**Background**

We rent out bench machines that test the spring contacts of relays and switches. Each test lane needs a small electric linear actuator with a built-in encoder. It must run up to the contacts, touch down softly, press with a set force and report where it is. Units pass from customer to customer. They get knocked, driven into their end stops and refitted by people who have never seen one. We need 300 a year.

**Goals**

- Stroke 25 mm, speed up to 1,000 mm/s, position reported at 5 µm a count.
- Force along the whole stroke, both ways: 2.5 N continuous, and 5 N for up to 0.3 s in each second.
- Carry 0.1 kg on the rod, also when upright.
- Come with a pronged tool. The work lies beside the stroke's axis: 34 mm out, three contact leaves, 2.0 and 1.2 mm apart along the stroke, at 1 N each, and 30 mm out, a plunger 2.8 mm further along, at 2 N.
- Survive a 30 N sideways knock on the rod's end, and a runaway into either end at full current.
- Cost us under 800 dollars to make.

**Constraints**

- Lanes sit close together: at most 25 mm thick and 75 mm wide without the tool, and 150 mm long behind the mounting face, air fitting included. At most 450 g.
- It bolts by its front face to a 4 mm metal plate. Two M3 screws sit 59 mm apart, with heads 3 mm proud. A 4 mm dowel sits 29 mm from one screw, and a 3 mm pin 16 mm beyond the dowel.
- Other tools screw on with an M3 screw and take air through that thread. The supply is 4 mm tube.
- The existing amplifier gives 24 V, 1.5 A peak and 0.95 A rms, and the controller gives 5 V. Position signals are RS-422, and everything electrical goes through one 26-way high-density D plug.
- Dry indoor air, 10 to 30 °C.

# The design

**Light presses, far off to the side**

The forces are small, but the work lies up to 34 mm beside the axis, so every press also twists the slider. Three more cases count: holding 0.1 kg upright, a 30 N knock on the rod's end, and a runaway at 1.5 A. Friction has to stay well below the 1 N of a single leaf, or the current says nothing about contact force.

**Driving the rod directly**

A screw of 2 mm lead would have to turn at 30,000 rpm for 1,000 mm/s, and its friction would hide the leaves. An air cylinder does not hold a position to microns. A moving coil has no gearing, pushes both ways and turns current into force, so I use that. The price is that an upright rod drops when the power goes. The model has no brake or balance spring, so the buyer must agree to the drop before release, or one must be added.

**Motor beside the guide, not behind it**

With the motor in line, the guide and stops reach 86 mm behind the mounting face. The 59 mm motor then brings the length to 145 mm before any plug or the 21 mm air fitting, against 150 mm. Side by side, everything fits a body of 65 x 115 x 20 mm: rod at x 18, rail at x 26, motor at x 49. The cost is a longer lever. Coil and work pull up to 65 mm apart, so 5 N gives at most 0.33 N·m on the guide.

**The pole sets the force**

A flat coil slides on a steel centre pole between two magnets whose like poles face it, so flux leaves by both ends of the pole. The pole is 22 x 6.5 mm with round edges, 134 mm². At 1.8 T its two ends carry 0.48 mWb. Spread over two magnets of 20 x 40 mm, that is 0.30 T in the gap. With 354 turns, 0.30 T x 354 x 2 x 20 mm gives about 4.3 N/A.

The coil is 15 mm long and the magnets 40 mm, coil plus stroke. The other way round, a 40 mm coil in 15 mm magnets would heat 2.7 times as much copper for the same force in the same field.

Hot, the coil has about 14 ohm. 1.5 A needs 21 V and makes 32 W, or 9.5 W on average at 0.3 s in each second. At an estimated 7.5 K/W to a metal host plate, it settles near 100 °C in 30 °C air. With force held between the presses, up to the amplifier's 0.95 A rms, it makes 12.6 W and settles near 125 °C. The wire is class 180.

The coil clears the pole by 0.35 mm and the magnets by 0.4 mm. The pieces between can stray 0.3 mm in height. Grinding them all would cost more than a shim picked from 0.05 to 0.35 mm, so the price aim decides for the shim.

**A ball rail for the twist**

Two plain bushes 40 mm apart would each carry 0.33 N·m / 40 mm, about 8 N. At a friction of 0.15 they would eat 2.5 N, half the peak force. A 7 mm miniature rail with one ball block takes the twist instead: spread over half the block's 13.5 mm of steel, it is about 50 N against a rating of 880 N. The knock acts 72 mm ahead of the block, 2.2 N·m or about 320 N by the same rough rule.

The nose holds a bronze liner of 6.4 mm bore round the 6 mm rod. It has 0.2 mm all round to stay clear in normal work and only catch harder blows; the tolerances must still be summed to show that.

**A light slider and an open coil holder**

Carriage and bobbin are aluminium, the rod stainless steel. I estimate 54 g for everything that moves, tool included. A closed aluminium ring round the pole would be a shorted turn, so the self-bonded coil is glued by one edge into an open saddle. Two dowels place the bobbin on the carriage.

**Stopping a runaway**

About 6.2 N over 27 mm and the squeeze is 0.18 J. A polyurethane ring round the rod and a stem bumper at the rear take it. I estimate a squeeze of 2.1 mm and 250 N, and 2.25 mm and 280 N upright with payload. There is room for 2.5 mm. The rear bumper's post leans on a rib in the floor, so its single screw does not carry the blow in shear. Hall switches report the overtravel before the bumpers are met.

The rod stands 13 to 38 mm out of the face. In the worst crash the comb's screw tips, 2 mm behind the tool arm, still stay 7.75 mm from the face. Host plate and screw heads take 7 mm.

**Scale, wires and air on the moving side**

A 34 mm glass scale rides on the carriage, 1.5 mm from a fixed read head. It outlasts the 27 mm of travel by 3.5 mm at each end.

Coil current and thermistor pass through one flex circuit, which rolls on edge in a loop of 8 mm radius. Its 18 µm copper lies in the middle of the thickness, so the strain is 0.009 / 8 = 0.11 %. A thin air tube rolls in its own loop to the carriage, where a drilled passage leads into the hollow rod.

The connector board hangs on the D plug's pins and carries the RS-422 drivers with surge protection. The controller's 5 V feeds them, the read head and the limit switches.

**The comb**

Three tines, 0.4 mm wide and about 4 mm long, press the leaves, and a plain finger presses the plunger. At 1 N a tine sees 6 x 1 x 4.2 / (0.54 x 0.4²), about 290 MPa, so the comb is hardened 420 steel. It is a separate piece on two screws, because in hired machines it is the part that gets bent.

**Making 300 a year at the price**

A casting tool would be spread over few bodies, and the seats would need milling anyway. The body is milled from plate, with pocket corners of 2.75 mm radius for a 5 mm cutter. The cover, clamps and shim are laser cut. The pole and cable post are sawn from round-edged bar.  Rail, magnets, winding, scale and read head are bought.

**Assembly and service**

Rail, rear stop and encoder go in first, then the carriage with its flex circuit. The motor is built and tested on the bench with the coil already on the pole. It drops in as one unit, pinned from the front and screwed through the floor. Nose, rod, connector and cover follow, and the tool comes last, with a spanner on the rod's flats. Four screws open the cover. The motor is not a field repair: its front pins are pressed in and cannot be driven back out from inside.

**Check against the brief**

- Stroke: met, 25 mm with 1 mm spare at each end.
- Speed: met by calculation with the tool alone; at 80 m/s² it needs 6.3 mm and, with back-EMF, about 20 V of the 24 V to reach 1,000 mm/s. Missed with 0.1 kg added: 5 N on 154 g peaks near 900 mm/s within the stroke. Before release the buyer must accept that, or a bigger, heavier motor, with bumpers to match its harder runaway, must give 0.154 x 1² / 0.025 = 6.2 N all along the stroke, and more upright.
- Encoder: met, 5 µm a count.
- Soft touchdown: not shown. The drag of guide, flex circuit and air tube must be measured against the 1 N leaf, and the approach speed set to suit.
- Force: to be tested. I estimate 2.6 N at 0.65 A and 5.3 N at 1.5 A at the weakest place. Weak, warm magnets can bring the first just below 2.5 N; a few hundredths of an ampere restore it. The 5 N has no such reserve, as the amplifier stops at 1.5 A, and guide friction comes off both. The worst case must be summed before release; if it falls short, the motor needs more force per ampere. The force varies by up to 13 % along the stroke, so the controller needs a force table.
- Duty: rms current met if the coil rests between presses, 1.5 x √0.3 = 0.82 A. Missed if 2.5 N is held in between: 0.99 A against 0.95 A. Such use needs the buyer's yes to presses of 0.23 s before release, at √(0.23 x 1.5² + 0.77 x 0.7²) = 0.95 A with 0.05 A added to the hold for weak magnets and friction, or a motor with more force per ampere. The model still has the present motor and bumpers, so neither this change nor the one under Speed is in it yet. Coil temperature to be tested; it relies on a metal host.
- Payload: met by calculation. Upright, 154 g takes 1.5 N and leaves 1 N.
- Tool: met, tines 2.0 and 1.2 mm apart, finger 2.8 mm further, reaching 35 and 32 mm out for 34 and 30. If all 5 N land on one tine, it sees about 1,450 MPa and may bend. The controller must cap the force at first touch, or the tines must be thicker.
- Knock: to be tested. The rough 320 N is well inside the block's 880 N, but its moment limit and the small screws are not proven and must be worked out first. Runaway: to be tested.
- Size: met, 65.2 x 20.4 mm with labels against 75 x 25, and 135.8 mm long with the air fitting against 150.
- Mass: about 390 g against 450 g, met by estimate.
- Mounting: met, M3 threads 59 mm apart, dowel hole 29 mm from one, slot 16 mm beyond. M3 tool thread with air, 4 mm tube supply and 26-way plug: met.
- Environment: met for dry air. The rod has no wiper, so dusty rooms are outside its use.
- Cost: not costed. The chosen shim, the untooled body and the bought guide serve it, but quotes for 300 a year must still show it under 800 dollars.

design.py (build123d, millimetres) builds the pieces and their assembly, and ends with product, the parts list, where each made piece names the folder of its shop programs. Its other words: bodies: what moves as one, the first standing still; joins: how the copies of a body hold; joints: a tree, each at 0 in the pose drawn; stops: copies that meet at the end of a range; cables: drawn only; order: each copy with the way it comes from, and how far; show: about six seconds of the product at work; yearly: how many are made in a year; spec: the ratings, loads, sizes and flows of such a product; drives: what moves each axis; tools: tool points with their payload. Part 1 of 2:

FILE: design.py
"""Flat moving-coil linear actuator, 65 x 20 x 115, 25 mm stroke, with a pronged tool on its rod.

The body's x runs from the datum side, y from the front face, z from the outside of the cover.
"""
from math import cos, radians, sin, tan

from build123d import *


# ---------------------------------------------------------------- body and cover
WIDTH, LENGTH, THICK = 65, 115, 20
COVER_T = 1
EDGE_BREAK, CORNER_R, LEAD_IN = 0.2, 0.5, 0.3
ROD_X, AXIS_Z = 18, THICK / 2
STROKE, OVERTRAVEL = 25, 1  # the overtravel lies between each end of the stroke and its bumper
TO_FRONT_END = 10  # what is left of the stroke as the rod stands
TO_REAR_END = STROKE - TO_FRONT_END
TO_FRONT_STOP, TO_REAR_STOP = TO_FRONT_END + OVERTRAVEL, TO_REAR_END + OVERTRAVEL
SIDE_WALL, FRONT_WALL, PORT_WALL, PLUG_WALL = 2, 8, 9, 1.5
FLOOR_Z, MOTOR_FLOOR_Z, MOTOR_FLOOR_X = 17, 18.5, 32  # the floor is thinner at the motor
POCKET_R = 2.75
PORT_BOSS_X, PORT_BOSS_R = 18.5, 0.3  # the thick part of the rear wall
CORNER_BLOCK = [(SIDE_WALL, 10.5), (8, 10.5), (11, FRONT_WALL)]  # backs the blind spare thread
SIDE_BOSS_X, SIDE_BOSS_Y, SIDE_BOSS_TOP, SIDE_BOSS_FOOT = 59.5, 83, 5, 14  # takes a cover screw
COVER_SCREW_Y, COVER_SCREW_SPAN, COVER_SCREW_HEAD, SMALL_HEAD_RIM = 2.5, 22, 3.5, 0.05
COVER_SCREWS = [(ROD_X - COVER_SCREW_SPAN / 2, COVER_SCREW_Y), (ROD_X + COVER_SCREW_SPAN / 2, COVER_SCREW_Y),
                (ROD_X - COVER_SCREW_SPAN / 2, LENGTH - COVER_SCREW_Y), (62, SIDE_BOSS_Y)]
COVER_SINK = COVER_SCREW_HEAD + 2 * SMALL_HEAD_RIM
COVER_THREAD, COVER_DRILL, COVER_THREAD_MOUTH = 3.7, 4.4, 2.6
MOUNT_X, MOUNT_THREAD, MOUNT_DRILL = (3, WIDTH - 3), 5.5, 6.5  # M3, to the host machine
DOWEL_X, DOWEL_D, DOWEL_DEPTH, DOWEL_DRILL = 32, 4, 5, 6  # for an ISO 2338 pin of the host machine
SLOT_X, SLOT_L, SLOT_W, SLOT_DEPTH = 48, 5, 3, 4
PORT_X, PORT_Z = 14.5, 12  # M5 air port
PORT_THREAD, PORT_DEPTH, BARB_SEAT, BARB_PRESS = 4.8, 6, 2.5, 0.03  # the barb is pressed in through the port
FITTING_L, COLLAR_L = 17.5, 3.3
EARTH_AT = (27, 105.5)
BLIND_SPARE_AT, BLIND_SPARE_THREAD, BLIND_SPARE_DRILL = (6, 7.5), 4, 5
TAP_DRILL = {1.6: 1.25, 2: 1.6, 3: 2.5, 5: 4.2}
M16_CLEAR, M2_CLEAR, M2_SUNK_HEAD, HEAD_RIM = 1.8, 2.2, 3.8, 0.3
M2_SINK = M2_SUNK_HEAD + 2 * HEAD_RIM  # countersink ISO 15065

# ---------------------------------------------------------------- guide: 7 mm miniature rail with one ball block
RAIL_X, RAIL_PITCH, RAIL_FIRST = 26, 15, 15
RAIL_SCREWS = [(RAIL_X, RAIL_FIRST + RAIL_PITCH * i) for i in range(4)]
SPARE_HOLES = [(RAIL_X + 0.5, y + 2.7) for _, y in RAIL_SCREWS[:3]] + [(8.5, 50)]
RAIL_W, RAIL_H, RAIL_L, RAIL_Y, RAIL_SEAT = 7, 4.8, 60, 12, 2.5  # it begins behind the front bumper
RIB_W, RIB_H, RIB_Y = 2, 1, (14, 68)  # the rail's reference edge
BLOCK_W, BLOCK_L, BLOCK_STEEL_L, GUIDE_H, BLOCK_GAP = 17, 23.5, 13.5, 8, 1.5
BLOCK_HOLES, BLOCK_THREAD = (12, 8), 2.5

# ---------------------------------------------------------------- stops
NOSE_BORE, BUMPER_BORE, BUMPER_L, BUMPER_SQUEEZE, CRUSH_ROOM = 11, 7, 5, 0.2, 2.5
BUMPER_D = NOSE_BORE + BUMPER_SQUEEZE
REAR_BUMPER_AT, REAR_BUMPER_D, REAR_BUMPER_L = (22, 8), 8, 6
STEM_D, STEM_HOLE, STEM_BARB_D, STEM_BARB_L, STEM_TAIL_D = 3, 3.2, 4.2, 2.5, 2.4  # the rear bumper's barb catches behind the post
POST_AT, POST_FOOT_T, POST_FOOT_RIM = (28, 78.6), 2, 3.4
POST_W, POST_T, POST_H = 10, 5, 14

# ---------------------------------------------------------------- nose and rod
RECESS_D, RECESS_DEPTH, NOSE_D, NOSE_MOUTH = 20.6, 2, 20, 7
NOSE_SUNK, SPIGOT_L = 0.1, 4  # flange and screw heads stay behind the mounting face
NOSE_T = RECESS_DEPTH - NOSE_SUNK
NOSE_L = NOSE_T + SPIGOT_L
NOTCH_W = 7  # blunts the feather edges where the recess breaks through the floor
NOSE_FLAT = 8.9  # clears the cover
NOSE_PCD, NOSE_SCREW_HEAD, NOSE_SINK, NOSE_THREAD, NOSE_DRILL = 16.6, 2.8, 3, 3.8, 4.5
NOSE_SCREW_SUNK = (NOSE_SINK - NOSE_SCREW_HEAD) / 2 - SMALL_HEAD_RIM
NOSE_SCREWS = [(NOSE_PCD / 2 * cos(radians(a)), NOSE_PCD / 2 * sin(radians(a))) for a in (30, 150, 270)]
SPIGOT_D = NOSE_BORE - 0.1  # centres the nose in the front wall
LINER_D, LINER_PRESS, LINER_BORE, LINER_L = 8, 0.03, 6.4, 4.5  # runs clear of the rod, and catches it in a side blow
ROD_D, ROD_PLAY, ROD_L, ROD_CHAMFER = 6, 0.02, 58, 0.5
ROD_THREAD = 8  # M3 female rod end
FLATS_AF, FLATS_FROM, FLATS_L = 5, 10.5, 5
LOCK_FLAT_L, ROD_BORE, ROD_BORE_L = 4, 3, 30

# ---------------------------------------------------------------- carriage, from the rod's axis at its front face
CARRIAGE_Y, CARRIAGE_L = RECESS_DEPTH + SPIGOT_L + BUMPER_L + TO_FRONT_STOP, 37
CARRIAGE_MID_Y = CARRIAGE_Y + (TO_REAR_END - TO_FRONT_END) / 2  # at mid stroke
REAR_BUMPER_Y = CARRIAGE_Y + CARRIAGE_L + TO_REAR_STOP
POST_Y = REAR_BUMPER_Y + REAR_BUMPER_L
BLOCK_X, BLOCK_Y, BLOCK_Z = RAIL_X - ROD_X, 22, FLOOR_Z - GUIDE_H - AXIS_Z
BLOCK_SCREWS = [(BLOCK_X + i * BLOCK_HOLES[0] / 2, BLOCK_Y + j * BLOCK_HOLES[1] / 2) for i in (-1, 1) for j in (-1, 1)]
SHOULDER_X = BLOCK_X - BLOCK_W / 2
LEDGE_X, SCALE_X, BOSS_X, DECK_X = -6.5, -5.5, 4, 16.4
BOSS_L, DECK_L = 9.3, 30
SPINE_Z, DECK_Z = (-7.8, 4.5), BLOCK_Z - 2
LUG_Y, LUG_Z, TAIL_Y, TAIL_Z = 34.7, 1.7, 29.5, -6.5  # lug and tail make the face that meets the rear bumper
FIN_X, FIN_END = (11, 14), 41.2  # the flex circuit is clamped on its outer face
OUTLINE_R, SEAT_R = 2.2, 1.6
ROD_SEAT, ROD_PILOT, CHAMBER_D, CHAMBER_L = 8, 5.8, 4.5, 0.5  # as deep as the boss allows in front of the guide block
SET_SCREW_Y = ROD_SEAT / 2
AIR_X, AIR_END, AIR_THREAD = -2.8, ROD_SEAT, 4
ARM_HOLE_X, ARM_HOLE_Y = (7, 14), (2.8, 7.2)
ARM_SCREWS, ARM_PINS = list(zip(ARM_HOLE_X, ARM_HOLE_Y)), list(zip(ARM_HOLE_X, ARM_HOLE_Y[::-1]))
ARM_PIN_L, ARM_PIN_OUT, DOWEL_PLAY = 6, 2.3, 0.03
ARM_FROM = (BOSS_X + 0.5, 0.5)
SHIM_T, SHIM_L = 0.2, 9  # chosen from 0.05 to 0.35 so that the coil runs in the middle of its gap
SCALE_L, SCALE_H, SCALE_T = 34, 6, 1
FLAG_Y, FLAG_Z, FLAG_D, FLAG_L, FLAG_SEAT = 13.3, -5.5, 2, 4, 2  # the magnet that works the limit switches
GLUE_GAP = 0.05
ROD_OUT = ROD_L - ROD_SEAT - CARRIAGE_Y

# ---------------------------------------------------------------- motor, from the middle of its pole
MOTOR_X, MOTOR_Y, MOTOR_W = 49, 9.5, 27
POLE_W, POLE_T, POLE_SEAT, POLE_PLAY = 22, 6.5, 0.8, 0.05
POLE_FLAT, POLE_THREAD, POLE_DRILL = POLE_W - POLE_T, 4.5, 5.5
# Guide, floor, carriage, bond, winding, plates, magnet and pins stray 0.3 in height at worst; the shim takes out 0.14 of that.
POLE_CLEAR, MAGNET_CLEAR, SIDE_CLEAR = 0.35, 0.4, 0.6
COIL_L, COIL_WALL, COIL_HOT_OHMS = 15, 1.4, 14
WINDOW_H, COIL_FLAT = POLE_T + 2 * POLE_CLEAR, POLE_FLAT + 2 * (SIDE_CLEAR - POLE_CLEAR)
COIL_H = WINDOW_H + 2 * COIL_WALL
MAGNET_W, MAGNET_L, MAGNET_T, MAGNET_PLAY = 20, COIL_L + STROKE, 1.6, 0.2
MAGNET_BACK = COIL_H / 2 + MAGNET_CLEAR + MAGNET_T
SHOULDER_T, END_T, OUTER_T = 1, 5, 2.5
END_H = 2 * (MOTOR_FLOOR_Z - AXIS_Z - OUTER_T)
MOTOR_L = COIL_L + STROKE + 2 * (OVERTRAVEL + CRUSH_ROOM + SHOULDER_T + END_T)
WEB_MID = (END_T - POLE_SEAT) / 2  # dowel and threads cross the end plate midway between its outer face and the pole's pocket
PLATE_SPAN, OUTER_RIM = MOTOR_L - 2 * WEB_MID, 3
MOTOR_MID_Y, OUTER_L, OUTER_R = MOTOR_Y + MOTOR_L / 2, PLATE_SPAN + 2 * OUTER_RIM, 1.5
POLE_L = MOTOR_L - 2 * (END_T - POLE_SEAT)
MAGNET_SEAT, MAGNET_SEAT_R, RELIEF_D, RELIEF_IN = MAGNET_BACK + GLUE_GAP - END_H / 2, 1.6, 3, 0.5
PLATE_SCREW_X, PLATE_PIN_X, PLATE_PIN_L = (-7.5, 5.5), -3.3, 16
PLATE_PIN_HOLE = 2.3  # the dowels only guide the outer plates on: the play takes up the length of pole and end plates
PIN_X, PIN_D, PIN_L, PIN_SUNK, PIN_PLAY, PIN_HOLE = (-11, 9), 2.5, 8, 4.3, 0.1, 3.3
PIN_RIDGES = 0.04

# ---------------------------------------------------------------- bobbin, from the rear end of the coil's axis
COIL_END_Y = MOTOR_MID_Y + COIL_L / 2 - CARRIAGE_MID_Y  # on the carriage
SADDLE_X, SADDLE_H, SADDLE_BOND = (-14.2, -10.6), 11, 0.1
ARM_SEAT_Z = DECK_Z - SHIM_T
ARM_T = ARM_SEAT_Z + SADDLE_H / 2
ARM_END_Y, ARM_FINGER_X = -6.5, -22.4  # the notch between finger and saddle clears a block screw and takes the leads
LEAD_GROOVE_Z, LEAD_GROOVE_DEPTH = (-4.7, -2.2), 2.5
BEAD_D, BEAD_L, BEAD_AT = 1.2, 2, (-11.9, -1.4, -3.9)
LEAD_D, COIL_TAILS = 0.25, [(-12.4, 0.4, -3.7), (-12.4, 0, -4.1), (-12.2, -0.9, -2.7), (-12.2, -0.3, -2.7)]

# ---------------------------------------------------------------- encoder, from the read head
BRACKET_SCREWS, BRACKET_PIN, BRACKET_PIN_PLAY = [(6, 17.5), (12, 54)], (8.5, 60), 0.02
ENCODER_X, HEAD_Y = 6, 42.5
HEAD_L, HEAD_W, HEAD_H = 11, 7, 3
ENCODER_BOARD_ENDS, ENCODER_BOARD_EDGES, ENCODER_BOARD_T = (-22.5, 19.5), (-8.3, 4.7), 1
ENCODER_BOARD_HOLES = [(-9.5, 1), (9.5, 1)]
# The magnet passes 1.75 from the Hall elements and works them (13 to 24.5 mT) from LIMIT_REACH, give or take 0.3: always in the overtravel.
LIMIT_REACH = 2.25
LIMIT_AT = [(CARRIAGE_MID_Y + FLAG_Y - HEAD_Y + way * ((STROKE + OVERTRAVEL) / 2 + LIMIT_REACH), FLAG_Z) for way in (-1, 1)]
ENCODER_SOCKET_AT = (16.2, -1.8)
FOOT_T, PILLAR_T, PILLAR_W, PILLAR_H = 2, 3, 5, 9
FOOT_OUTLINE = [(-PILLAR_T, -28), (3, -28), (3, 1.5, 3.2), (9, 7.5), (9, 20.5), (-PILLAR_T, 20.5)]

# ---------------------------------------------------------------- coil board on the bobbin, from its rear corner
COIL_BOARD_AT, COIL_BOARD_W, COIL_BOARD_L, COIL_BOARD_T = (-30.5, 7), 16, 19, 0.8
COIL_BOARD_HOLES, COIL_SOCKET_AT = [(7, 16), (13, 16)], (7, 4.5)
COIL_PADS, COIL_PAD_HOLE = [(9.5 + 1.7 * i, 7.2) for i in range(4)], 0.6
FLEX_WAYS = ["COIL_A", "COIL_A", "COIL_B", "COIL_B", "TEMP_RTN", "TEMP"]

# ---------------------------------------------------------------- connector, from the middle of the D plug
DSUB_X, DSUB_Z = 41, 8.5
DSUB_FLANGE, DSUB_SHELL, DSUB_BACK = (39.1, 12.5, 0.8), (26.2, 9.3, 6), (27.4, 10.6, 5.2)  # D-sub shell size A, IEC 60807
DSUB_TAPER, DSUB_R, DSUB_CLEAR, DSUB_NUT_L = 10, 2.6, 0.3, 2
JACK_SPAN, JACK_THREAD, JACK_PITCH, JACK_CLEAR = 33.3, 2.85, 0.635, 3.1  # 4-40 UNC
DSUB_PITCH, DSUB_ROW = 2.29, 1.98
DSUB_PINS = ([(DSUB_PITCH * (3.75 - i), DSUB_ROW) for i in range(9)] + [(DSUB_PITCH * (4.25 - i), 0) for i in range(9)]
             + [(DSUB_PITCH * (3.75 - i), -DSUB_ROW) for i in range(8)])
REAR_BOARD_T, REAR_BOARD_Y = 1.6, LENGTH - PLUG_WALL - DSUB_FLANGE[2] - DSUB_BACK[2]
REAR_BOARD_OUTLINE = [(-20, -6.8), (20.5, -6.8), (20.5, 8.8), (-8.5, 8.8), (-8.5, 6), (-20, 6)]
SIGNAL_SOCKET_AT, FLEX_SOCKET_AT, SCREEN_PAD_AT = (-16.5, -0.4), (17.1, -0.9), (-6.5, 6.9)
BOARD_R = 1
SIGNAL_WAYS = ["LIMIT_IN", "LIMIT_OUT", "GND", "+5V", "INDEX", "B", "A"]

# ---------------------------------------------------------------- cables and the air line to the rod
NIPPLE_THREAD, NIPPLE_AF, NIPPLE_HEXAGON, BARB_L = 3, 4.5, 2, 4
FLEX_T, FLEX_W, FLEX_Z, FLEX_R = 0.1, 8, 7.6, 8
FLEX_TRACKS = (-2.8, -1.5, 2, 3)  # across its width, clear of the clamp screws
TAB_W, TAB_IN, TAB_OUT, STIFFENED_T = 7, 3, 2.5, 0.3
CLAMP_L, CLAMP_T, CLAMP_THREAD, CLAMP_DRILL = 7, 1, 3.7, 4.3
CLAMP_HOLES = [(-1.8, 0), (1.8, 0)]
CABLE_POST_W, CABLE_POST_H, CABLE_POST_THREAD, CABLE_POST_DRILL, CABLE_POST_PLAY = 6, 15.5, 7.2, 8, 0.05
CABLE_POST_AT = (ROD_X + FIN_X[1] + 2 * FLEX_R + CABLE_POST_W / 2, 76.8)
FLEX_LOOP_Y = CABLE_POST_AT[1] + CLAMP_L / 2 + (CRUSH_ROOM + TO_FRONT_STOP) / 2  # where the bend begins; it rolls half as far as the carriage goes
TUBE_D, TUBE_LEGS, TUBE_LOOP_Y = 1.6, (3.4, 14.8), (77, 79)
CLIP_W, CLIP_H, CLIP_Y = 4, 15.5, 70
TUBE_X = SIDE_WALL + CLIP_W / 2
TAG_T, TAG_W, TAG_LIFT, TAG_BLADE, EARTH_PLUG_L = 0.5, 2.8, 1.2, (4.7, 9.7), 7

# ---------------------------------------------------------------- tool, from the rod's axis
TOOL_CLOCK = 10  # set by hand, and clamped square to the rod by its screw
TOOL_ARM_X, TOOL_ARM_W, TOOL_ARM_T, TOOL_ARM_R, TOOL_ARM_EDGE = (-21.5, 4.5), 13.5, 3, 4, 0.6
TOOL_SCREW_CLEAR, WASHER_D, WASHER_T = 3.2, 5.5, 0.45
COMB_SCREWS = [(-15.4, 1.8), (-11, -3.7)]
COMB_BLOCK_T, COMB_L = 3, 11.4
COMB_SLOPE = [(-19, -2.4), (-22.3, 2.7)]  # the underside of the neck, and the floor of the slots
COMB_CREST = [(-22, 3.5), (-20.9, 3.8)]
COMB_BLOCK = [(-19.5, 4.8), (-7.4, 4.8), (-7.4, -6.7), (-15.2, -6.7), *COMB_SLOPE, *COMB_CREST]
COMB_BAR = [(-20.2, 3.2), (-20.3, 1.2)]
HEEL, SOLE, KNEE = (-24.5, -8.3), (-28.7, -11), (-26.9, -8.4)
TOE = [(-30.4, -10.3), (-30.2, -9.8)]
TINE_TIP = [(-34.3, -8.8), (-34.2, -8.6)]  # a small land in place of a honed point
FINGERS = [(4.3, 5.4), (7, 8.6), (10.2, COMB_L)]
TINES = [(5, 5.4), (7, 7.4), (8.2, 8.6)]
POINT_L, POINT_TAPER = 1.6, 0.12

# ---------------------------------------------------------------- labels, blank
LABEL_T = 0.2
WARNING_W, WARNING_L, WARNING_AT = 34.5, 70, [(46.7, 79.5), (WIDTH / 2, 75)]
RATING_L, RATING_H, RATING_Y = 70, 18, 1  # its rear end

X, Y, Z = Vector(1, 0, 0), Vector(0, 1, 0), Vector(0, 0, 1)
ON_FOOT = (Align.CENTER, Align.CENTER, Align.MIN)


# ================================================================ features
def facing(points, way):
    return Locations(*[Plane(p, z_dir=way).location for p in points])


def at_height(spots, z):
    return [(x, y, z) for x, y in spots]


def drill(points, way, d, depth):
    with facing(points, way):
        Cylinder(d / 2, depth, align=ON_FOOT, mode=Mode.SUBTRACT)


def sink(points, way, d):
    """A 90 degree countersink or lead-in, d across at the face."""
    with facing(points, way):
        Cone(d / 2, 0.5, d / 2 - 0.5, align=ON_FOOT, mode=Mode.SUBTRACT)


def tap_blind(points, way, size, thread, drilled):
    drill(points, way, TAP_DRILL[size], drilled)
    drill(points, way, size, thread)


def slab(x, y, z, mode=Mode.ADD):
    """A block between two limits on each axis."""
    with Locations((min(x), min(y), min(z))):
        Box(abs(x[1] - x[0]), abs(y[1] - y[0]), abs(z[1] - z[0]), align=(Align.MIN,) * 3, mode=mode)


def rod_of(d, z0, z1, mode=Mode.ADD):
    with Locations((0, 0, z0)):
        Cylinder(d / 2, z1 - z0, align=ON_FOOT, mode=mode)


def outline(corners, plane=Plane.XY):
    """A sketch through corners (x, y) or (x, y, radius)."""
    with BuildSketch(plane) as s:
        with BuildLine():
            Polyline(*[c[:2] for c in corners], close=True)
        make_face()
        for x, y, r in (c for c in corners if len(c) > 2):
            fillet(s.vertices().sort_by_distance((x, y, 0))[0], r)
    return s.sketch


def prism(corners, z0, z1, mode=Mode.ADD):
    extrude(outline(corners, Plane.XY.offset(z0)), z1 - z0, dir=Z, mode=mode)


def turned(profile):
    """Revolves (radius, z) corners about z."""
    revolve(outline(profile, Plane.XZ), Axis.Z)


def rectangle(x, y, r=None):
    return [(a, b, r) if r else (a, b) for a, b in ((x[0], y[0]), (x[1], y[0]), (x[1], y[1]), (x[0], y[1]))]


def hexagon(across_flats, z0, z1, mode=Mode.ADD):
    with BuildSketch(Plane.XY.offset(z0)) as s:
        RegularPolygon(across_flats / 2, 6, major_radius=False)
    extrude(s.sketch, z1 - z0, mode=mode)


def round_edged(flat, height, y0, y1, mode=Mode.ADD):
    """The section of pole and coil, along y."""
    with BuildSketch(Plane.XZ.offset(-y0)) as s:
        SlotCenterToCenter(flat, height)
    extrude(s.sketch, y1 - y0, dir=Y, mode=mode)


def on_bobbin(spots):
    """Places on the carriage, in the bobbin's coordinates."""
    return [(ROD_X + x - MOTOR_X, y - COIL_END_Y) for x, y in spots]


def d_shape(grow=0.0):
    """The outline of the D plug's shell, wide side up."""
    w, h, r = DSUB_SHELL[0] / 2 + grow, DSUB_SHELL[1] / 2 + grow, DSUB_R + grow
    lean = h * tan(radians(DSUB_TAPER))
    return [(lean - w + 0.4, -h, r), (w - lean - 0.4, -h, r), (w + lean - 0.4, h, r), (0.4 - w - lean, h, r)]


# ================================================================ outlines that the programs follow too
POCKET = [(x, y, POCKET_R) for x, y in (
    *CORNER_BLOCK, (WIDTH - SIDE_WALL, FRONT_WALL),
    (WIDTH - SIDE_WALL, SIDE_BOSS_Y - SIDE_BOSS_FOOT / 2), (SIDE_BOSS_X, SIDE_BOSS_Y - SIDE_BOSS_TOP / 2),
    (SIDE_BOSS_X, SIDE_BOSS_Y + SIDE_BOSS_TOP / 2), (WIDTH - SIDE_WALL, SIDE_BOSS_Y + SIDE_BOSS_FOOT / 2),
    (WIDTH - SIDE_WALL, LENGTH - PLUG_WALL), (PORT_BOSS_X, LENGTH - PLUG_WALL))]
POCKET += [(PORT_BOSS_X, LENGTH - PORT_WALL, PORT_BOSS_R), (SIDE_WALL, LENGTH - PORT_WALL, POCKET_R)]
MOTOR_FLOOR = [(MOTOR_FLOOR_X, FRONT_WALL, POCKET_R), *POCKET[3:9], (MOTOR_FLOOR_X, LENGTH - PLUG_WALL, POCKET_R)]
RIB = rectangle((RAIL_X - RAIL_W / 2 - RIB_W, RAIL_X - RAIL_W / 2), RIB_Y)
POST_X = (REAR_BUMPER_AT[0] - POST_W / 2, POST_AT[0] + POST_FOOT_RIM)
POST_RIB = rectangle((POST_X[0], POST_AT[0]), (POST_Y + POST_T, POST_Y + POST_T + RIB_W))  # takes the blow from the stop post
CABLE_POST_FACE = CABLE_POST_AT[0] - CABLE_POST_W / 2
CABLE_POST_RIB = rectangle((CABLE_POST_FACE - CABLE_POST_PLAY - RIB_W, CABLE_POST_FACE - CABLE_POST_PLAY),
                           (CABLE_POST_AT[1] - CLAMP_L / 2, CABLE_POST_AT[1] + CLAMP_L / 2))  # keeps the cable post from turning
FLOOR_THREADS = [*RAIL_SCREWS, *SPARE_HOLES, *BRACKET_SCREWS, POST_AT, EARTH_AT]
MOTOR_SCREWS = [(MOTOR_X + x, MOTOR_MID_Y + PLATE_SPAN / 2) for x in PLATE_SCREW_X]
FLOOR_SINKS = [*MOTOR_SCREWS, CABLE_POST_AT]
DSUB_CUTOUT = [(DSUB_X + x, DSUB_Z + z, r) for x, z, r in d_shape(DSUB_CLEAR)]
JACKS = [(DSUB_X + i * JACK_SPAN / 2, LENGTH, DSUB_Z) for i in (-1, 1)]
NOSE_THREADS = [(ROD_X + x, RECESS_DEPTH, AXIS_Z - y) for x, y in NOSE_SCREWS]
OUTSIDE = rectangle((0, WIDTH), (0, LENGTH), CORNER_R)
OUTER_PLATE = rectangle((-MOTOR_W / 2, MOTOR_W / 2), (-OUTER_L / 2, OUTER_L / 2), OUTER_R)
PLATE_HOLES = [(x, i * PLATE_SPAN / 2) for x in PLATE_SCREW_X for i in (-1, 1)]
PLATE_PINS = [(PLATE_PIN_X, i * PLATE_SPAN / 2) for i in (-1, 1)]
MAGNET_POCKET = rectangle(*[(-(size + MAGNET_PLAY) / 2, (size + MAGNET_PLAY) / 2) for size in (MAGNET_W, MAGNET_L)], MAGNET_SEAT_R)
MAGNET_RELIEFS = [(i * (MAGNET_W / 2 - RELIEF_IN), j * (MAGNET_L / 2 - RELIEF_IN)) for i in (-1, 1) for j in (-1, 1)]

CARRIAGE_REAR = [(FIN_X[1], FIN_END), (FIN_X[0], FIN_END), (FIN_X[0], CARRIAGE_L, OUTLINE_R), (LEDGE_X, CARRIAGE_L)]
CARRIAGE_OUTLINE = [(LEDGE_X, 0), (DECK_X, 0), (DECK_X, DECK_L), (FIN_X[1], DECK_L, OUTLINE_R), *CARRIAGE_REAR]
BOSS = [(LEDGE_X, 0), (BOSS_X, 0), (BOSS_X, BOSS_L), (SHOULDER_X, BOSS_L, SEAT_R)]
SPINE = [*BOSS, (SHOULDER_X, CARRIAGE_L), (LEDGE_X, CARRIAGE_L)]
ROUND_THE_BLOCK = [(LEDGE_X, 0), (DECK_X, 0), (DECK_X, BOSS_L), BOSS[-1], (SHOULDER_X, LUG_Y, SEAT_R), (FIN_X[1], LUG_Y), *CARRIAGE_REAR]
TAIL = [*BOSS, (SHOULDER_X, TAIL_Y, SEAT_R), (FIN_X[1], TAIL_Y), *CARRIAGE_REAR]
FIN_THREADS = [(FIN_X[1], FIN_END - CLAMP_L / 2 + y, FLEX_Z - AXIS_Z) for y, _ in CLAMP_HOLES]
SHIM = rectangle((ARM_FROM[0], DECK_X), (ARM_FROM[1], ARM_FROM[1] + SHIM_L), 0.5)
SADDLE = rectangle(SADDLE_X, (-COIL_L, SHOULDER_T))
(ARM_X, ARM_Y), = on_bobbin([ARM_FROM])
BOBBIN_OUTLINE = [(ARM_X, ARM_Y), (SADDLE_X[0], ARM_Y), (SADDLE_X[0], -COIL_L, SEAT_R), *SADDLE[1:], (SADDLE_X[0], ARM_END_Y, SEAT_R),
                  (ARM_FINGER_X, ARM_END_Y, SEAT_R), (ARM_FINGER_X, SHOULDER_T), (ARM_X, SHOULDER_T)]
ARM_THREADS = [(COIL_BOARD_AT[0] + x, COIL_BOARD_AT[1] - y) for x, y in COIL_BOARD_HOLES]
POST_FOOT = rectangle([x - POST_AT[0] for x in POST_X], (-POST_FOOT_RIM, POST_Y + POST_T - POST_AT[1]))
POST_UPRIGHT = rectangle((POST_FOOT[0][0], POST_FOOT[0][0] + POST_W), (POST_Y - POST_AT[1], POST_FOOT[2][1]))
POST_SEAT = (REAR_BUMPER_AT[0] - POST_AT[0], POST_Y - POST_AT[1], REAR_BUMPER_AT[1] - FLOOR_Z)
CLAMP = rectangle((-CLAMP_L / 2, CLAMP_L / 2), (-FLEX_W / 2, FLEX_W / 2), 0.5)
CABLE_POST_THREADS = [(-CABLE_POST_W / 2, y, MOTOR_FLOOR_Z - FLEX_Z) for y, _ in CLAMP_HOLES]
PILLARS = [rectangle((-PILLAR_T, 0), (y - PILLAR_W / 2, y + PILLAR_W / 2)) for y, _ in ENCODER_BOARD_HOLES]
PILLAR_THREADS = [(0, y, AXIS_Z + z - FLOOR_Z) for y, z in ENCODER_BOARD_HOLES]
FOOT_HOLES = [(x - ENCODER_X, y - HEAD_Y) for x, y in (*BRACKET_SCREWS, BRACKET_PIN)]
CLIP_HOLES = [(0, -CLIP_W / 2, FLOOR_Z - z) for z in TUBE_LEGS]
TOOL_ARM = rectangle(TOOL_ARM_X, (-TOOL_ARM_W / 2, TOOL_ARM_W / 2), TOOL_ARM_R)
FINGER = [COMB_SLOPE[1], *COMB_CREST, *COMB_BAR, HEEL, SOLE, *TOE, KNEE]
TINE = [TOE[0], *TINE_TIP, TOE[1]]
SLOT_WEDGE = [COMB_SLOPE[1], COMB_SLOPE[0], (HEEL[0], SOLE[1] - 2), (TINE_TIP[0][0] - 2, SOLE[1] - 2), (TINE_TIP[0][0] - 2, COMB_SLOPE[1][1])]
ENCODER_BOARD = rectangle(ENCODER_BOARD_ENDS, ENCODER_BOARD_EDGES, BOARD_R)
COIL_BOARD = rectangle((0, COIL_BOARD_W), (0, COIL_BOARD_L), BOARD_R)
REAR_BOARD = [(x, y, BOARD_R) for x, y in REAR_BOARD_OUTLINE]


# ================================================================ made pieces
def make_body():
    with BuildPart() as p:
        prism(OUTSIDE, COVER_T, THICK)
        chamfer(p.edges().group_by(Axis.Z)[-1], EDGE_BREAK)
        # pocket, motor floor, and the ribs that rail, stop post and cable post lie against
        prism(POCKET, COVER_T, FLOOR_Z, Mode.SUBTRACT)
        prism(MOTOR_FLOOR, FLOOR_Z, MOTOR_FLOOR_Z, Mode.SUBTRACT)
        prism(RIB, FLOOR_Z - RIB_H, FLOOR_Z)
        prism(POST_RIB, FLOOR_Z - RIB_H, FLOOR_Z)
        prism(CABLE_POST_RIB, FLOOR_Z, MOTOR_FLOOR_Z)
        # floor
        drill(at_height([*FLOOR_THREADS, BRACKET_PIN], FLOOR_Z), Z, 2, THICK - FLOOR_Z)
        tap_blind([(*BLIND_SPARE_AT, THICK)], -Z, 2, BLIND_SPARE_THREAD, BLIND_SPARE_DRILL)
        drill(at_height(FLOOR_SINKS, THICK), -Z, M2_CLEAR, THICK - MOTOR_FLOOR_Z)  # under the label
        sink(at_height(FLOOR_SINKS, THICK), -Z, M2_SINK)
        # rim
        tap_blind(at_height(COVER_SCREWS, COVER_T), Z, 2, COVER_THREAD, COVER_DRILL)
        sink(at_height(COVER_SCREWS, COVER_T), Z, COVER_THREAD_MOUTH)
        # front face
        drill([(ROD_X, 0, AXIS_Z)], Y, RECESS_D, RECESS_DEPTH)
        slab((ROD_X - NOTCH_W / 2, ROD_X + NOTCH_W / 2), (0, RECESS_DEPTH), (AXIS_Z, THICK), Mode.SUBTRACT)
        drill([(ROD_X, 0, AXIS_Z)], Y, NOSE_BORE, FRONT_WALL)
        sink([(ROD_X, RECESS_DEPTH, AXIS_Z)], Y, NOSE_BORE + 2 * LEAD_IN)
        tap_blind(NOSE_THREADS, Y, 1.6, NOSE_THREAD, NOSE_DRILL)
        tap_blind([(x, 0, AXIS_Z) for x in MOUNT_X], Y, 3, MOUNT_THREAD, MOUNT_DRILL)
        drill([(DOWEL_X, 0, AXIS_Z)], Y, DOWEL_D - 0.2, DOWEL_DRILL)
        drill([(DOWEL_X, 0, AXIS_Z)], Y, DOWEL_D, DOWEL_DEPTH)
        drill([(MOTOR_X + x, 0, AXIS_Z) for x in PIN_X], Y, PIN_D, FRONT_WALL)
        with BuildSketch(Plane.XZ):
            with Locations((SLOT_X, AXIS_Z)):
                SlotOverall(SLOT_L, SLOT_W)
        extrude(amount=-SLOT_DEPTH, mode=Mode.SUBTRACT)
        # rear face
        tap_blind([(PORT_X, LENGTH, PORT_Z)], -Y, 5, PORT_THREAD, PORT_DEPTH)
        drill([(PORT_X, LENGTH, PORT_Z)], -Y, BARB_SEAT, PORT_WALL)
        sink([(PORT_X, LENGTH - PORT_DEPTH, PORT_Z)], -Y, BARB_SEAT + 2 * LEAD_IN)
        extrude(outline(DSUB_CUTOUT, Plane.XZ.offset(-LENGTH)), PLUG_WALL, dir=-Y, mode=Mode.SUBTRACT)
        drill(JACKS, -Y, JACK_CLEAR, PLUG_WALL)
    return p.part


def make_cover():
    with BuildPart() as p:
        prism(OUTSIDE, 0, COVER_T)
        drill(at_height(COVER_SCREWS, 0), Z, M2_CLEAR, COVER_T)
        sink(at_height(COVER_SCREWS, 0), Z, COVER_SINK)
    return p.part


def make_nose_flange():
    with BuildPart() as p:
        turned([(NOSE_MOUTH / 2, 0), (NOSE_D / 2, 0), (NOSE_D / 2, NOSE_T), (SPIGOT_D / 2, NOSE_T), (SPIGOT_D / 2, NOSE_L - LEAD_IN),
                (SPIGOT_D / 2 - LEAD_IN, NOSE_L), (LINER_D / 2 + LEAD_IN, NOSE_L), (LINER_D / 2, NOSE_L - LEAD_IN),
                (LINER_D / 2, NOSE_L - LINER_L), (NOSE_MOUTH / 2, NOSE_L - LINER_L)])
        slab((-NOSE_D, NOSE_D), (NOSE_FLAT, NOSE_D), (0, NOSE_L), Mode.SUBTRACT)
        drill(at_height(NOSE_SCREWS, 0), Z, M16_CLEAR, NOSE_T)
        sink(at_height(NOSE_SCREWS, 0), Z, NOSE_SINK)
    return p.part


def make_nose_liner():
    with BuildPart() as p:
        rod_of(LINER_D + LINER_PRESS, 0, LINER_L)
        chamfer(p.edges().filter_by(GeomType.CIRCLE).sort_by(Axis.Z)[0], LEAD_IN)
        drill([(0, 0, 0)], Z, LINER_BORE, LINER_L)
        sink([(0, 0, 0)], Z, LINER_BORE + 2 * LEAD_IN)
    return p.part


def make_rod():
    with BuildPart() as p:
        rod_of(ROD_D - ROD_PLAY, 0, ROD_L)
        chamfer(p.edges().filter_by(GeomType.CIRCLE).sort_by(Axis.Z)[-1], ROD_CHAMFER)
        chamfer(p.edges().filter_by(GeomType.CIRCLE).sort_by(Axis.Z)[0], EDGE_BREAK)
        tap_blind([(0, 0, 0)], Z, 3, ROD_THREAD, ROD_L)
        drill([(0, 0, ROD_L)], -Z, ROD_BORE, ROD_BORE_L)  # air passage
        sink([(0, 0, ROD_L)], -Z, ROD_BORE + 0.3)
        for side in (-1, 1):
            slab((-ROD_D, ROD_D), (side * FLATS_AF / 2, side * ROD_D), (FLATS_FROM, FLATS_FROM + FLATS_L), Mode.SUBTRACT)
        lock = ROD_L - ROD_SEAT + SET_SCREW_Y
        slab((-ROD_D, ROD_D), (FLATS_AF / 2, ROD_D), (lock - LOCK_FLAT_L / 2, lock + LOCK_FLAT_L / 2), Mode.SUBTRACT)
    return p.part


def make_carriage():
    with BuildPart() as p:
        prism(CARRIAGE_OUTLINE, DECK_Z, BLOCK_Z)
        prism(ROUND_THE_BLOCK, BLOCK_Z, LUG_Z)
        prism(TAIL, TAIL_Z, DECK_Z)
        prism(SPINE, *SPINE_Z)
        # seat and ledge for the scale
        slab((LEDGE_X, SCALE_X), (0, CARRIAGE_L), (-SCALE_H / 2, SPINE_Z[1]), Mode.SUBTRACT)
        # block screws, the bobbin's screws and dowels, and the flex clamp's screws
        drill(at_height(BLOCK_SCREWS, DECK_Z), Z, M2_CLEAR, BLOCK_Z - DECK_Z)
        drill(at_height([*ARM_SCREWS, *ARM_PINS], DECK_Z), Z, 2, LUG_Z - DECK_Z)
        tap_blind(FIN_THREADS, -X, 1.6, CLAMP_THREAD, CLAMP_DRILL)
        # rod seat with its shoulder and set screw
        drill([(0, 0, 0)], Y, CHAMBER_D, ROD_SEAT + CHAMBER_L)
        drill([(0, 0, 0)], Y, ROD_PILOT, ROD_SEAT)
        drill([(0, 0, 0)], Y, ROD_D, ROD_SEAT - ROD_CHAMFER)
        sink([(0, 0, 0)], Y, ROD_D + 2 * LEAD_IN)
        drill([(0, SET_SCREW_Y, SPINE_Z[0])], Z, 3, -SPINE_Z[0])
        # air passage from the nipple to the chamber behind the rod
        tap_blind([(AIR_X, CARRIAGE_L, 0)], -Y, NIPPLE_THREAD, AIR_THREAD, CARRIAGE_L - AIR_END)
        with facing([(AIR_X, AIR_END, 0)], -Y):
            Cone(TAP_DRILL[3] / 2, 0, TAP_DRILL[3] / 2 * tan(radians(20)), align=ON_FOOT, mode=Mode.SUBTRACT)
        drill([(LEDGE_X, FLAG_Y, FLAG_Z)], X, FLAG_D + GLUE_GAP, FLAG_SEAT)
    return p.part


def make_bobbin():  # open, so that it is no shorted turn: the self-supporting coil is bonded along one edge in its saddle
    edge = -COIL_FLAT / 2
    with BuildPart() as p:
        prism(BOBBIN_OUTLINE, -SADDLE_H / 2, ARM_SEAT_Z)
        prism(SADDLE, ARM_SEAT_Z, SADDLE_H / 2)
        # the saddle's hollow, and the shoulder that the coil's end stops on
        drill([(edge, 0, 0)], -Y, COIL_H + 2 * SADDLE_BOND, -ARM_Y)
        drill([(edge, 0, 0)], Y, WINDOW_H, SHOULDER_T)
        # thermistor and leads are potted in this groove
        slab(SADDLE_X, (SHOULDER_T - LEAD_GROOVE_DEPTH, SHOULDER_T), LEAD_GROOVE_Z, Mode.SUBTRACT)
        drill(at_height(on_bobbin(ARM_SCREWS), ARM_SEAT_Z), -Z, M2_CLEAR, ARM_T)
        drill(at_height(on_bobbin(ARM_PINS), ARM_SEAT_Z), -Z, 2 + DOWEL_PLAY, ARM_T)
        sink(at_height(on_bobbin(ARM_PINS), ARM_SEAT_Z), -Z, 2 + 2 * LEAD_IN)
        drill(at_height(ARM_THREADS, ARM_SEAT_Z), -Z, 2, ARM_T)
    return p.part


def make_coil_shim():
    with BuildPart() as p:
        prism(SHIM, 0, SHIM_T)
        drill(at_height([*ARM_SCREWS, *ARM_PINS], 0), Z, M2_CLEAR, SHIM_T)
    return p.part


def make_centre_pole():
    with BuildPart() as p:
        round_edged(POLE_FLAT, POLE_T, -POLE_L / 2, POLE_L / 2)
        for side in (-1, 1):
            tap_blind([(0, side * POLE_L / 2, 0)], -side * Y, 2, POLE_THREAD, POLE_DRILL)
    return p.part


def make_end_plate():
    with BuildPart() as p:
        slab((-MOTOR_W / 2, MOTOR_W / 2), (0, END_T), (-END_H / 2, END_H / 2))
        # the pocket centres the pole both ways
        round_edged(POLE_FLAT, POLE_T + POLE_PLAY, END_T - POLE_SEAT, END_T, Mode.SUBTRACT)
        chamfer(p.faces().sort_by(Axis.Y)[-1].inner_wires()[0].edges(), LEAD_IN)
        drill([(0, 0, 0)], Y, M2_CLEAR, END_T)
        sink([(0, 0, 0)], Y, M2_SINK)
        pins = [(x, 0, 0) for x in PIN_X]
        drill(pins, Y, PIN_D + PIN_PLAY, PIN_HOLE)
        sink(pins, Y, PIN_D + 2 * LEAD_IN)
        drill([(x, WEB_MID, -END_H / 2) for x in (*PLATE_SCREW_X, PLATE_PIN_X)], Z, 2, END_H)
    return p.part


def make_outer_plate():  # the magnet's pocket lies in the middle, and the dowels let the plate on only one way round
    with BuildPart() as p:
        prism(OUTER_PLATE, 0, OUTER_T)
        prism(MAGNET_POCKET, 0, MAGNET_SEAT, Mode.SUBTRACT)
        drill(at_height(MAGNET_RELIEFS, 0), Z, RELIEF_D, MAGNET_SEAT)
        drill(at_height(PLATE_PINS, 0), Z, PLATE_PIN_HOLE, OUTER_T)
        sink(at_height(PLATE_PINS, 0), Z, PLATE_PIN_HOLE + 2 * LEAD_IN)
        drill(at_height(PLATE_HOLES, OUTER_T), -Z, M2_CLEAR, OUTER_T)
        sink(at_height(PLATE_HOLES, OUTER_T), -Z, M2_SINK)
    return p.part


def make_encoder_bracket():
    with BuildPart() as p:
        prism(FOOT_OUTLINE, -FOOT_T, 0)
        for pillar in PILLARS:
            prism(pillar, -PILLAR_H, -FOOT_T)
        drill(PILLAR_THREADS, -X, 2, PILLAR_T)
        drill(at_height(FOOT_HOLES[:2], -FOOT_T), Z, M2_CLEAR, FOOT_T)
        sink(at_height(FOOT_HOLES[:2], -FOOT_T), Z, M2_SINK)
        drill(at_height(FOOT_HOLES[2:], -FOOT_T), Z, 2 + BRACKET_PIN_PLAY, FOOT_T)
    return p.part


def make_stop_post():  # from its screw on the floor; its back lies against a rib
    with BuildPart() as p:
        prism(POST_FOOT, -POST_FOOT_T, 0)
        prism(POST_UPRIGHT, -POST_H, -POST_FOOT_T)
        drill([POST_SEAT], Y, STEM_HOLE, POST_T)
        sink([POST_SEAT], Y, STEM_HOLE + 2 * LEAD_IN)
        drill([(0, 0, -POST_FOOT_T)], Z, M2_CLEAR, POST_FOOT_T)
        sink([(0, 0, -POST_FOOT_T)], Z, M2_SINK)
    return p.part


def make_cable_post():  # the flex circuit is clamped on its flat side and turns back round its front edge
    with BuildPart() as p:
        with BuildSketch():
            SlotCenterToCenter(CLAMP_L, CABLE_POST_W, rotation=90)
        extrude(amount=CABLE_POST_H)
        tap_blind([(0, 0, 0)], Z, 2, CABLE_POST_THREAD, CABLE_POST_DRILL)
        tap_blind(CABLE_POST_THREADS, X, 1.6, CLAMP_THREAD, CLAMP_DRILL)
    return p.part


def make_flex_clamp():
    with BuildPart() as p:
        prism(CLAMP, 0, CLAMP_T)
        drill(at_height(CLAMP_HOLES, 0), Z, M16_CLEAR, CLAMP_T)
    return p.part


def make_tube_clip():  # holds both legs of the air tube's fixed bend
    with BuildPart() as p:
        Box(CLIP_W, CLIP_W, CLIP_H, align=ON_FOOT)
        drill(CLIP_HOLES, Y, TUBE_D, CLIP_W)
    return p.part


def make_tool_arm():
    with BuildPart() as p:
        prism(TOOL_ARM, 0, TOOL_ARM_T)
        fillet(p.edges().group_by(Axis.Z)[0] + p.edges().group_by(Axis.Z)[-1], TOOL_ARM_EDGE)
        drill([(0, 0, 0)], Z, TOOL_SCREW_CLEAR, TOOL_ARM_T)
        drill(at_height(COMB_SCREWS, 0), Z, 2, TOOL_ARM_T)
    return p.part


def make_comb():
    with BuildPart() as p:
        prism(FINGER, 0, COMB_L)
        for z0, z1 in zip((0, *[f[1] for f in FINGERS]), [f[0] for f in FINGERS]):
            prism(SLOT_WEDGE, z0, z1, Mode.SUBTRACT)
        prism(COMB_BLOCK, 0, COMB_BLOCK_T)
        tip, along = Vector(*TINE_TIP[0]), (Vector(*TOE[0]) - Vector(*TINE_TIP[0])).normalized()
        side_view = Plane(tip, x_dir=along, z_dir=along.cross(Z))
        for z0, z1 in TINES:
            prism(TINE, z0, z1)
            for z, way in ((z0, 1), (z1, -1)):
                taper = [(POINT_L, z), (-POINT_L / 2, z + 1.5 * way * POINT_TAPER), (-POINT_L / 2, z)]
                extrude(outline(taper, side_view), 1, both=True, mode=Mode.SUBTRACT)
        drill(at_height(COMB_SCREWS, COMB_BLOCK_T), -Z, M2_CLEAR, COMB_BLOCK_T)
        sink(at_height(COMB_SCREWS, COMB_BLOCK_T), -Z, M2_SINK)
    return p.part


def make_encoder_board():
    with BuildPart() as p:
        prism(ENCODER_BOARD, 0, ENCODER_BOARD_T)
        drill(at_height(ENCODER_BOARD_HOLES, 0), Z, M2_CLEAR, ENCODER_BOARD_T)
    return p.part


def make_coil_board():
    with BuildPart() as p:
        prism(COIL_BOARD, 0, COIL_BOARD_T)
        drill(at_height(COIL_BOARD_HOLES, 0), Z, M2_CLEAR, COIL_BOARD_T)
        drill(at_height(COIL_PADS, 0), Z, COIL_PAD_HOLE, COIL_BOARD_T)
    return p.part

def make_connector_board():
    with BuildPart() as p:
        prism(REAR_BOARD, 0, REAR_BOARD_T)
        drill(at_height([*DSUB_PINS, SCREEN_PAD_AT], 0), Z, 1, REAR_BOARD_T)
    return p.part


# ================================================================ bought pieces, to their catalogue sizes
def shank(d, length, top=0.0):
    tip = 0.12 * d
    return [(0, -length), (d / 2 - tip, -length), (d / 2, tip - length), (d / 2, top)]


def cross_recess(size, top, depth):
    for turn in (0, 90):
        recess = outline([(-size / 2, top), (-size / 6, top - depth), (size / 6, top - depth), (size / 2, top)], Plane.XZ.rotated((0, 0, turn)))
        extrude(recess, size / 9, both=True, mode=Mode.SUBTRACT)


def make_cap_screw(d, length):
    head, key = {2: (3.8, 1.5), 3: (5.5, 2.5)}[d]
    with BuildPart() as p:
        turned([*shank(d, length), (head / 2, 0), (head / 2, 0.9 * d), (head / 2 - 0.08 * d, d), (0, d)])
        hexagon(key, 0.45 * d, d, Mode.SUBTRACT)
    return p.part


def make_pan_screw(d, length):
    height = {1.6: 1.3, 2: 1.6}[d]
    with BuildPart() as p:
        turned([*shank(d, length), (d, 0), (d, 0.35 * d), (0.6 * d, height), (0, height)])
        cross_recess(d, height, 0.45 * d)
    return p.part


def make_sunk_screw(d, length, head, rim=HEAD_RIM, slotted=False):
    with BuildPart() as p:
        turned([*shank(d, length, (d - head) / 2 - rim), (head / 2, -rim), (head / 2, 0), (0, 0)])
        if slotted:
            slab((-head, head), (-0.2, 0.2), (-0.4, 0), Mode.SUBTRACT)
        else:
            cross_recess(2.1, 0, 0.9)
    return p.part


def make_set_screw():
    with BuildPart() as p:
        turned([*shank(3, 4), (0, 0)])
        hexagon(1.5, -1.5, 0, Mode.SUBTRACT)
    return p.part


def make_pin(d, length):
    with BuildPart() as p:
        rod_of(d, 0, length)
        chamfer(p.edges().filter_by(GeomType.CIRCLE), d / 10)
    return p.part


def make_ring(d, bore, length):
    with BuildPart() as p:
        rod_of(d, 0, length)
        drill([(0, 0, 0)], Z, bore, length)
    return p.part


def make_rear_bumper():  # drawn through the post by its tail, which is then cut off
    r, back = REAR_BUMPER_D / 2, REAR_BUMPER_L + POST_T
    with BuildPart() as p:
        turned([(0, 0), (r - LEAD_IN, 0), (r, LEAD_IN), (r, REAR_BUMPER_L), (STEM_D / 2, REAR_BUMPER_L), (STEM_D / 2, back),
                (STEM_BARB_D / 2, back), (STEM_TAIL_D / 2, back + STEM_BARB_L), (0, back + STEM_BARB_L)])
    return p.part


def make_grooved_pin(d, length):  # three ridges as the hole has flattened them; their grooves are left out
    ridge = d / 6
    with BuildPart() as p:
        add(make_pin(d, length))
        with Locations((0, 0, d / 10)), PolarLocations((d + PIN_RIDGES - ridge) / 2, 3):
            Cylinder(ridge / 2, length / 2, align=ON_FOOT)
    return p.part


def make_guide_rail():  # z from the seat, with the block toward -z
    holes = [(0, y - RAIL_Y, 0) for _, y in RAIL_SCREWS]
    with BuildPart() as p:
        slab((-RAIL_W / 2, RAIL_W / 2), (0, RAIL_L), (-RAIL_H, 0))
        drill([(side * RAIL_W / 2, 0, 1.4 - RAIL_H) for side in (-1, 1)], Y, 1.2, RAIL_L)  # raceways
        drill(holes, -Z, 2.4, RAIL_H)
        drill([(x, y, -RAIL_SEAT) for x, y, _ in holes], -Z, 4.2, RAIL_H)
    return p.part


def make_guide_block():  # from the middle of its mounting face
    height = GUIDE_H - BLOCK_GAP
    with BuildPart() as p:
        slab((-BLOCK_W / 2, BLOCK_W / 2), (-BLOCK_STEEL_L / 2, BLOCK_STEEL_L / 2), (0, height))
        slab((0.2 - BLOCK_W / 2, BLOCK_W / 2 - 0.2), (-BLOCK_L / 2, BLOCK_L / 2), (0.2, height))  # end caps and seals
        slab((-RAIL_W / 2 - 0.03, RAIL_W / 2 + 0.03), (-BLOCK_L, BLOCK_L), (GUIDE_H - RAIL_H - 0.03, GUIDE_H), Mode.SUBTRACT)
        for side in (-1, 1):
            with facing([(side * RAIL_W / 2, -BLOCK_STEEL_L / 2, GUIDE_H - RAIL_H + 1.4)], Y):
                Cylinder(0.58, BLOCK_STEEL_L, align=ON_FOOT)  # the loaded row of balls
        drill([(x - BLOCK_X, y - BLOCK_Y, 0) for x, y in BLOCK_SCREWS], Z, 2, BLOCK_THREAD)
    return p.part


def make_coil():
    with BuildPart() as p:
        round_edged(COIL_FLAT, COIL_H, -COIL_L, 0)
        round_edged(COIL_FLAT, WINDOW_H, -COIL_L, 0, Mode.SUBTRACT)
    return p.part


def make_thermistor():  # an epoxy bead bedded on the winding
    with BuildPart() as p:
        with facing([BEAD_AT], Y):
            Cylinder(BEAD_D / 2, BEAD_L, align=ON_FOOT)
        round_edged(COIL_FLAT, COIL_H, -COIL_L, 0, Mode.SUBTRACT)
    return p.part


def make_plate(w, length, t, r=None):
    with BuildPart() as p:
        prism(rectangle((-w / 2, w / 2), (-length / 2, length / 2), r), 0, t)
    return p.part


def make_read_head():
    with BuildPart() as p:
        add(make_plate(HEAD_L, HEAD_W, HEAD_H, 0.5))
        slab((-3, 3), (-2, 2), (HEAD_H - 0.3, HEAD_H), Mode.SUBTRACT)  # window
    return p.part


def make_air_fitting():
    with BuildPart() as p:
        turned([*shank(5, 3.5), (3.7, 0), (3.7, 0.5), (3.9, 0.5), (3.9, FITTING_L - 0.3), (3.6, FITTING_L), (0, FITTING_L)])
        hexagon(8, 0.5, 9)
        rod_of(2, -3.5, 3, Mode.SUBTRACT)
        rod_of(4, 3, FITTING_L, Mode.SUBTRACT)  # for 4 mm tube
        rod_of(5.6, FITTING_L - 3.5, FITTING_L, Mode.SUBTRACT)
        rod_of(6.2, FITTING_L - 3.5, FITTING_L - 2.5, Mode.SUBTRACT)  # groove for the collar's barb
    return p.part


def make_release_collar():
    with BuildPart() as p:
        turned([(2.05, -3.5), (2.7, -3.5), (3.1, -2.5), (2.8, -2.5), (2.8, 1.2), (3.9, 1.2), (3.9, COLLAR_L, 0.6), (2.05, COLLAR_L)])
    return p.part


def barb(foot):
    """The outline of a barb for the air tube, standing on that height."""
    return [(0.5, foot), (0.5, foot + BARB_L / 2), (0.65, foot + BARB_L / 2), (0.45, foot + BARB_L), (0, foot + BARB_L)]


def make_carriage_nipple():
    with BuildPart() as p:
        turned([*shank(NIPPLE_THREAD, NIPPLE_THREAD), *barb(NIPPLE_HEXAGON)])
        hexagon(NIPPLE_AF, 0, NIPPLE_HEXAGON)
        rod_of(0.6, -NIPPLE_THREAD, NIPPLE_HEXAGON + BARB_L, Mode.SUBTRACT)
    return p.part


def make_port_nipple():  # its head stops on the floor of the port
    r, length = (BARB_SEAT + BARB_PRESS) / 2, PORT_WALL - PORT_DEPTH
    with BuildPart() as p:
        turned([(0, -1), (2, -1), (2, 0), (r, 0), (r, length - LEAD_IN), (r - LEAD_IN, length), *barb(length)])
        rod_of(0.6, -1, length + BARB_L, Mode.SUBTRACT)
    return p.part


def make_d_plug():  # z from the flange's face into the actuator
    w, h, t = DSUB_FLANGE
    nuts = [(i * JACK_SPAN / 2, 0, 0) for i in (-1, 1)]
    with BuildPart() as p:
        add(make_plate(w, h, t, 1))
        prism(d_shape(), -DSUB_SHELL[2], 0)
        prism(d_shape(-0.45), -DSUB_SHELL[2], 0, Mode.SUBTRACT)
        with facing(at_height(DSUB_PINS, 0), -Z):
            Cylinder(0.38, 5, align=ON_FOOT)
        prism(rectangle((-DSUB_BACK[0] / 2, DSUB_BACK[0] / 2), (-DSUB_BACK[1] / 2, DSUB_BACK[1] / 2), 2), t, t + DSUB_BACK[2])
        with facing(at_height(DSUB_PINS, t + DSUB_BACK[2]), Z):
            Cylinder(0.3, REAR_BOARD_T + 0.8, align=ON_FOOT)
        with facing(nuts, Z):
            Cylinder(2.4, t + DSUB_NUT_L, align=ON_FOOT)
        drill(nuts, Z, JACK_THREAD, t + DSUB_NUT_L)
    return p.part


def make_jack_screw():
    with BuildPart() as p:
        turned([*shank(JACK_THREAD, 4.5), (0, 0)])
        hexagon(4.75, 0, 4.8)
        rod_of(JACK_THREAD, 1, 4.8, Mode.SUBTRACT)
    return p.part


def make_earth_tag():  # a cranked quick-connect tab
    crank = TAG_BLADE[0] - 0.5
    with BuildPart() as p:
        rod_of(4.4, 0, TAG_T)
        side = [(0, 0), (crank - TAG_LIFT, 0), (crank, TAG_LIFT), (TAG_BLADE[1], TAG_LIFT)]
        extrude(outline([*side, *[(y - 0.2 * (0 < y < TAG_BLADE[1]), z + TAG_T) for y, z in side[::-1]]], Plane.YZ), TAG_W / 2, both=True)
        drill([(0, 0, 0)], Z, M2_CLEAR, TAG_T)
    return p.part


def make_earth_plug():  # in the tab's coordinates; its rolled springs are drawn as a slot
    with BuildPart() as p:
        slab((-1.9, 1.9), (TAG_BLADE[0], TAG_BLADE[0] + EARTH_PLUG_L), (TAG_LIFT - 0.5, TAG_LIFT + TAG_T + 0.8))
        slab(((PLUG_GRIP - TAG_W) / 2, (TAG_W - PLUG_GRIP) / 2), TAG_BLADE, (TAG_LIFT, TAG_LIFT + TAG_T), Mode.SUBTRACT)
    return p.part


# wire-to-board connector: the housing's width, thickness and length, its wall, and how far the plug stands out;
# flex connectors: width, thickness and length; contacts and latches are left out
SIGNAL, COIL_END, BOARD_END = (9, 2.9, 4.25, 0.4, 2), (11.3, 1.9, 5.3), (8.1, 3.1, 5.1)
PLUG_GRIP = 0.04


def make_flex_socket(w, t, length):
    """From its mouth, open toward +z."""
    with BuildPart() as p:
        slab((-w / 2, w / 2), (-t / 2, t / 2), (-length, 0))
        slab((-TAB_W / 2, TAB_W / 2), (-STIFFENED_T / 2, STIFFENED_T / 2), (-TAB_IN, 0), Mode.SUBTRACT)
    return p.part


def make_flex_tab():  # a stiffened end of the flex circuit
    half = (TAB_W + PLUG_GRIP) / 2
    with BuildPart() as p:
        slab((-half, half), (-STIFFENED_T / 2, STIFFENED_T / 2), (-TAB_IN, TAB_OUT))
    return p.part


def make_flex_land():  # a stiffened stretch of the flex circuit, which the clamp's screws pass through
    with BuildPart() as p:
        add(make_plate(CLAMP_L, FLEX_W, STIFFENED_T))
        drill(at_height(CLAMP_HOLES, 0), Z, M16_CLEAR, STIFFENED_T)
    return p.part
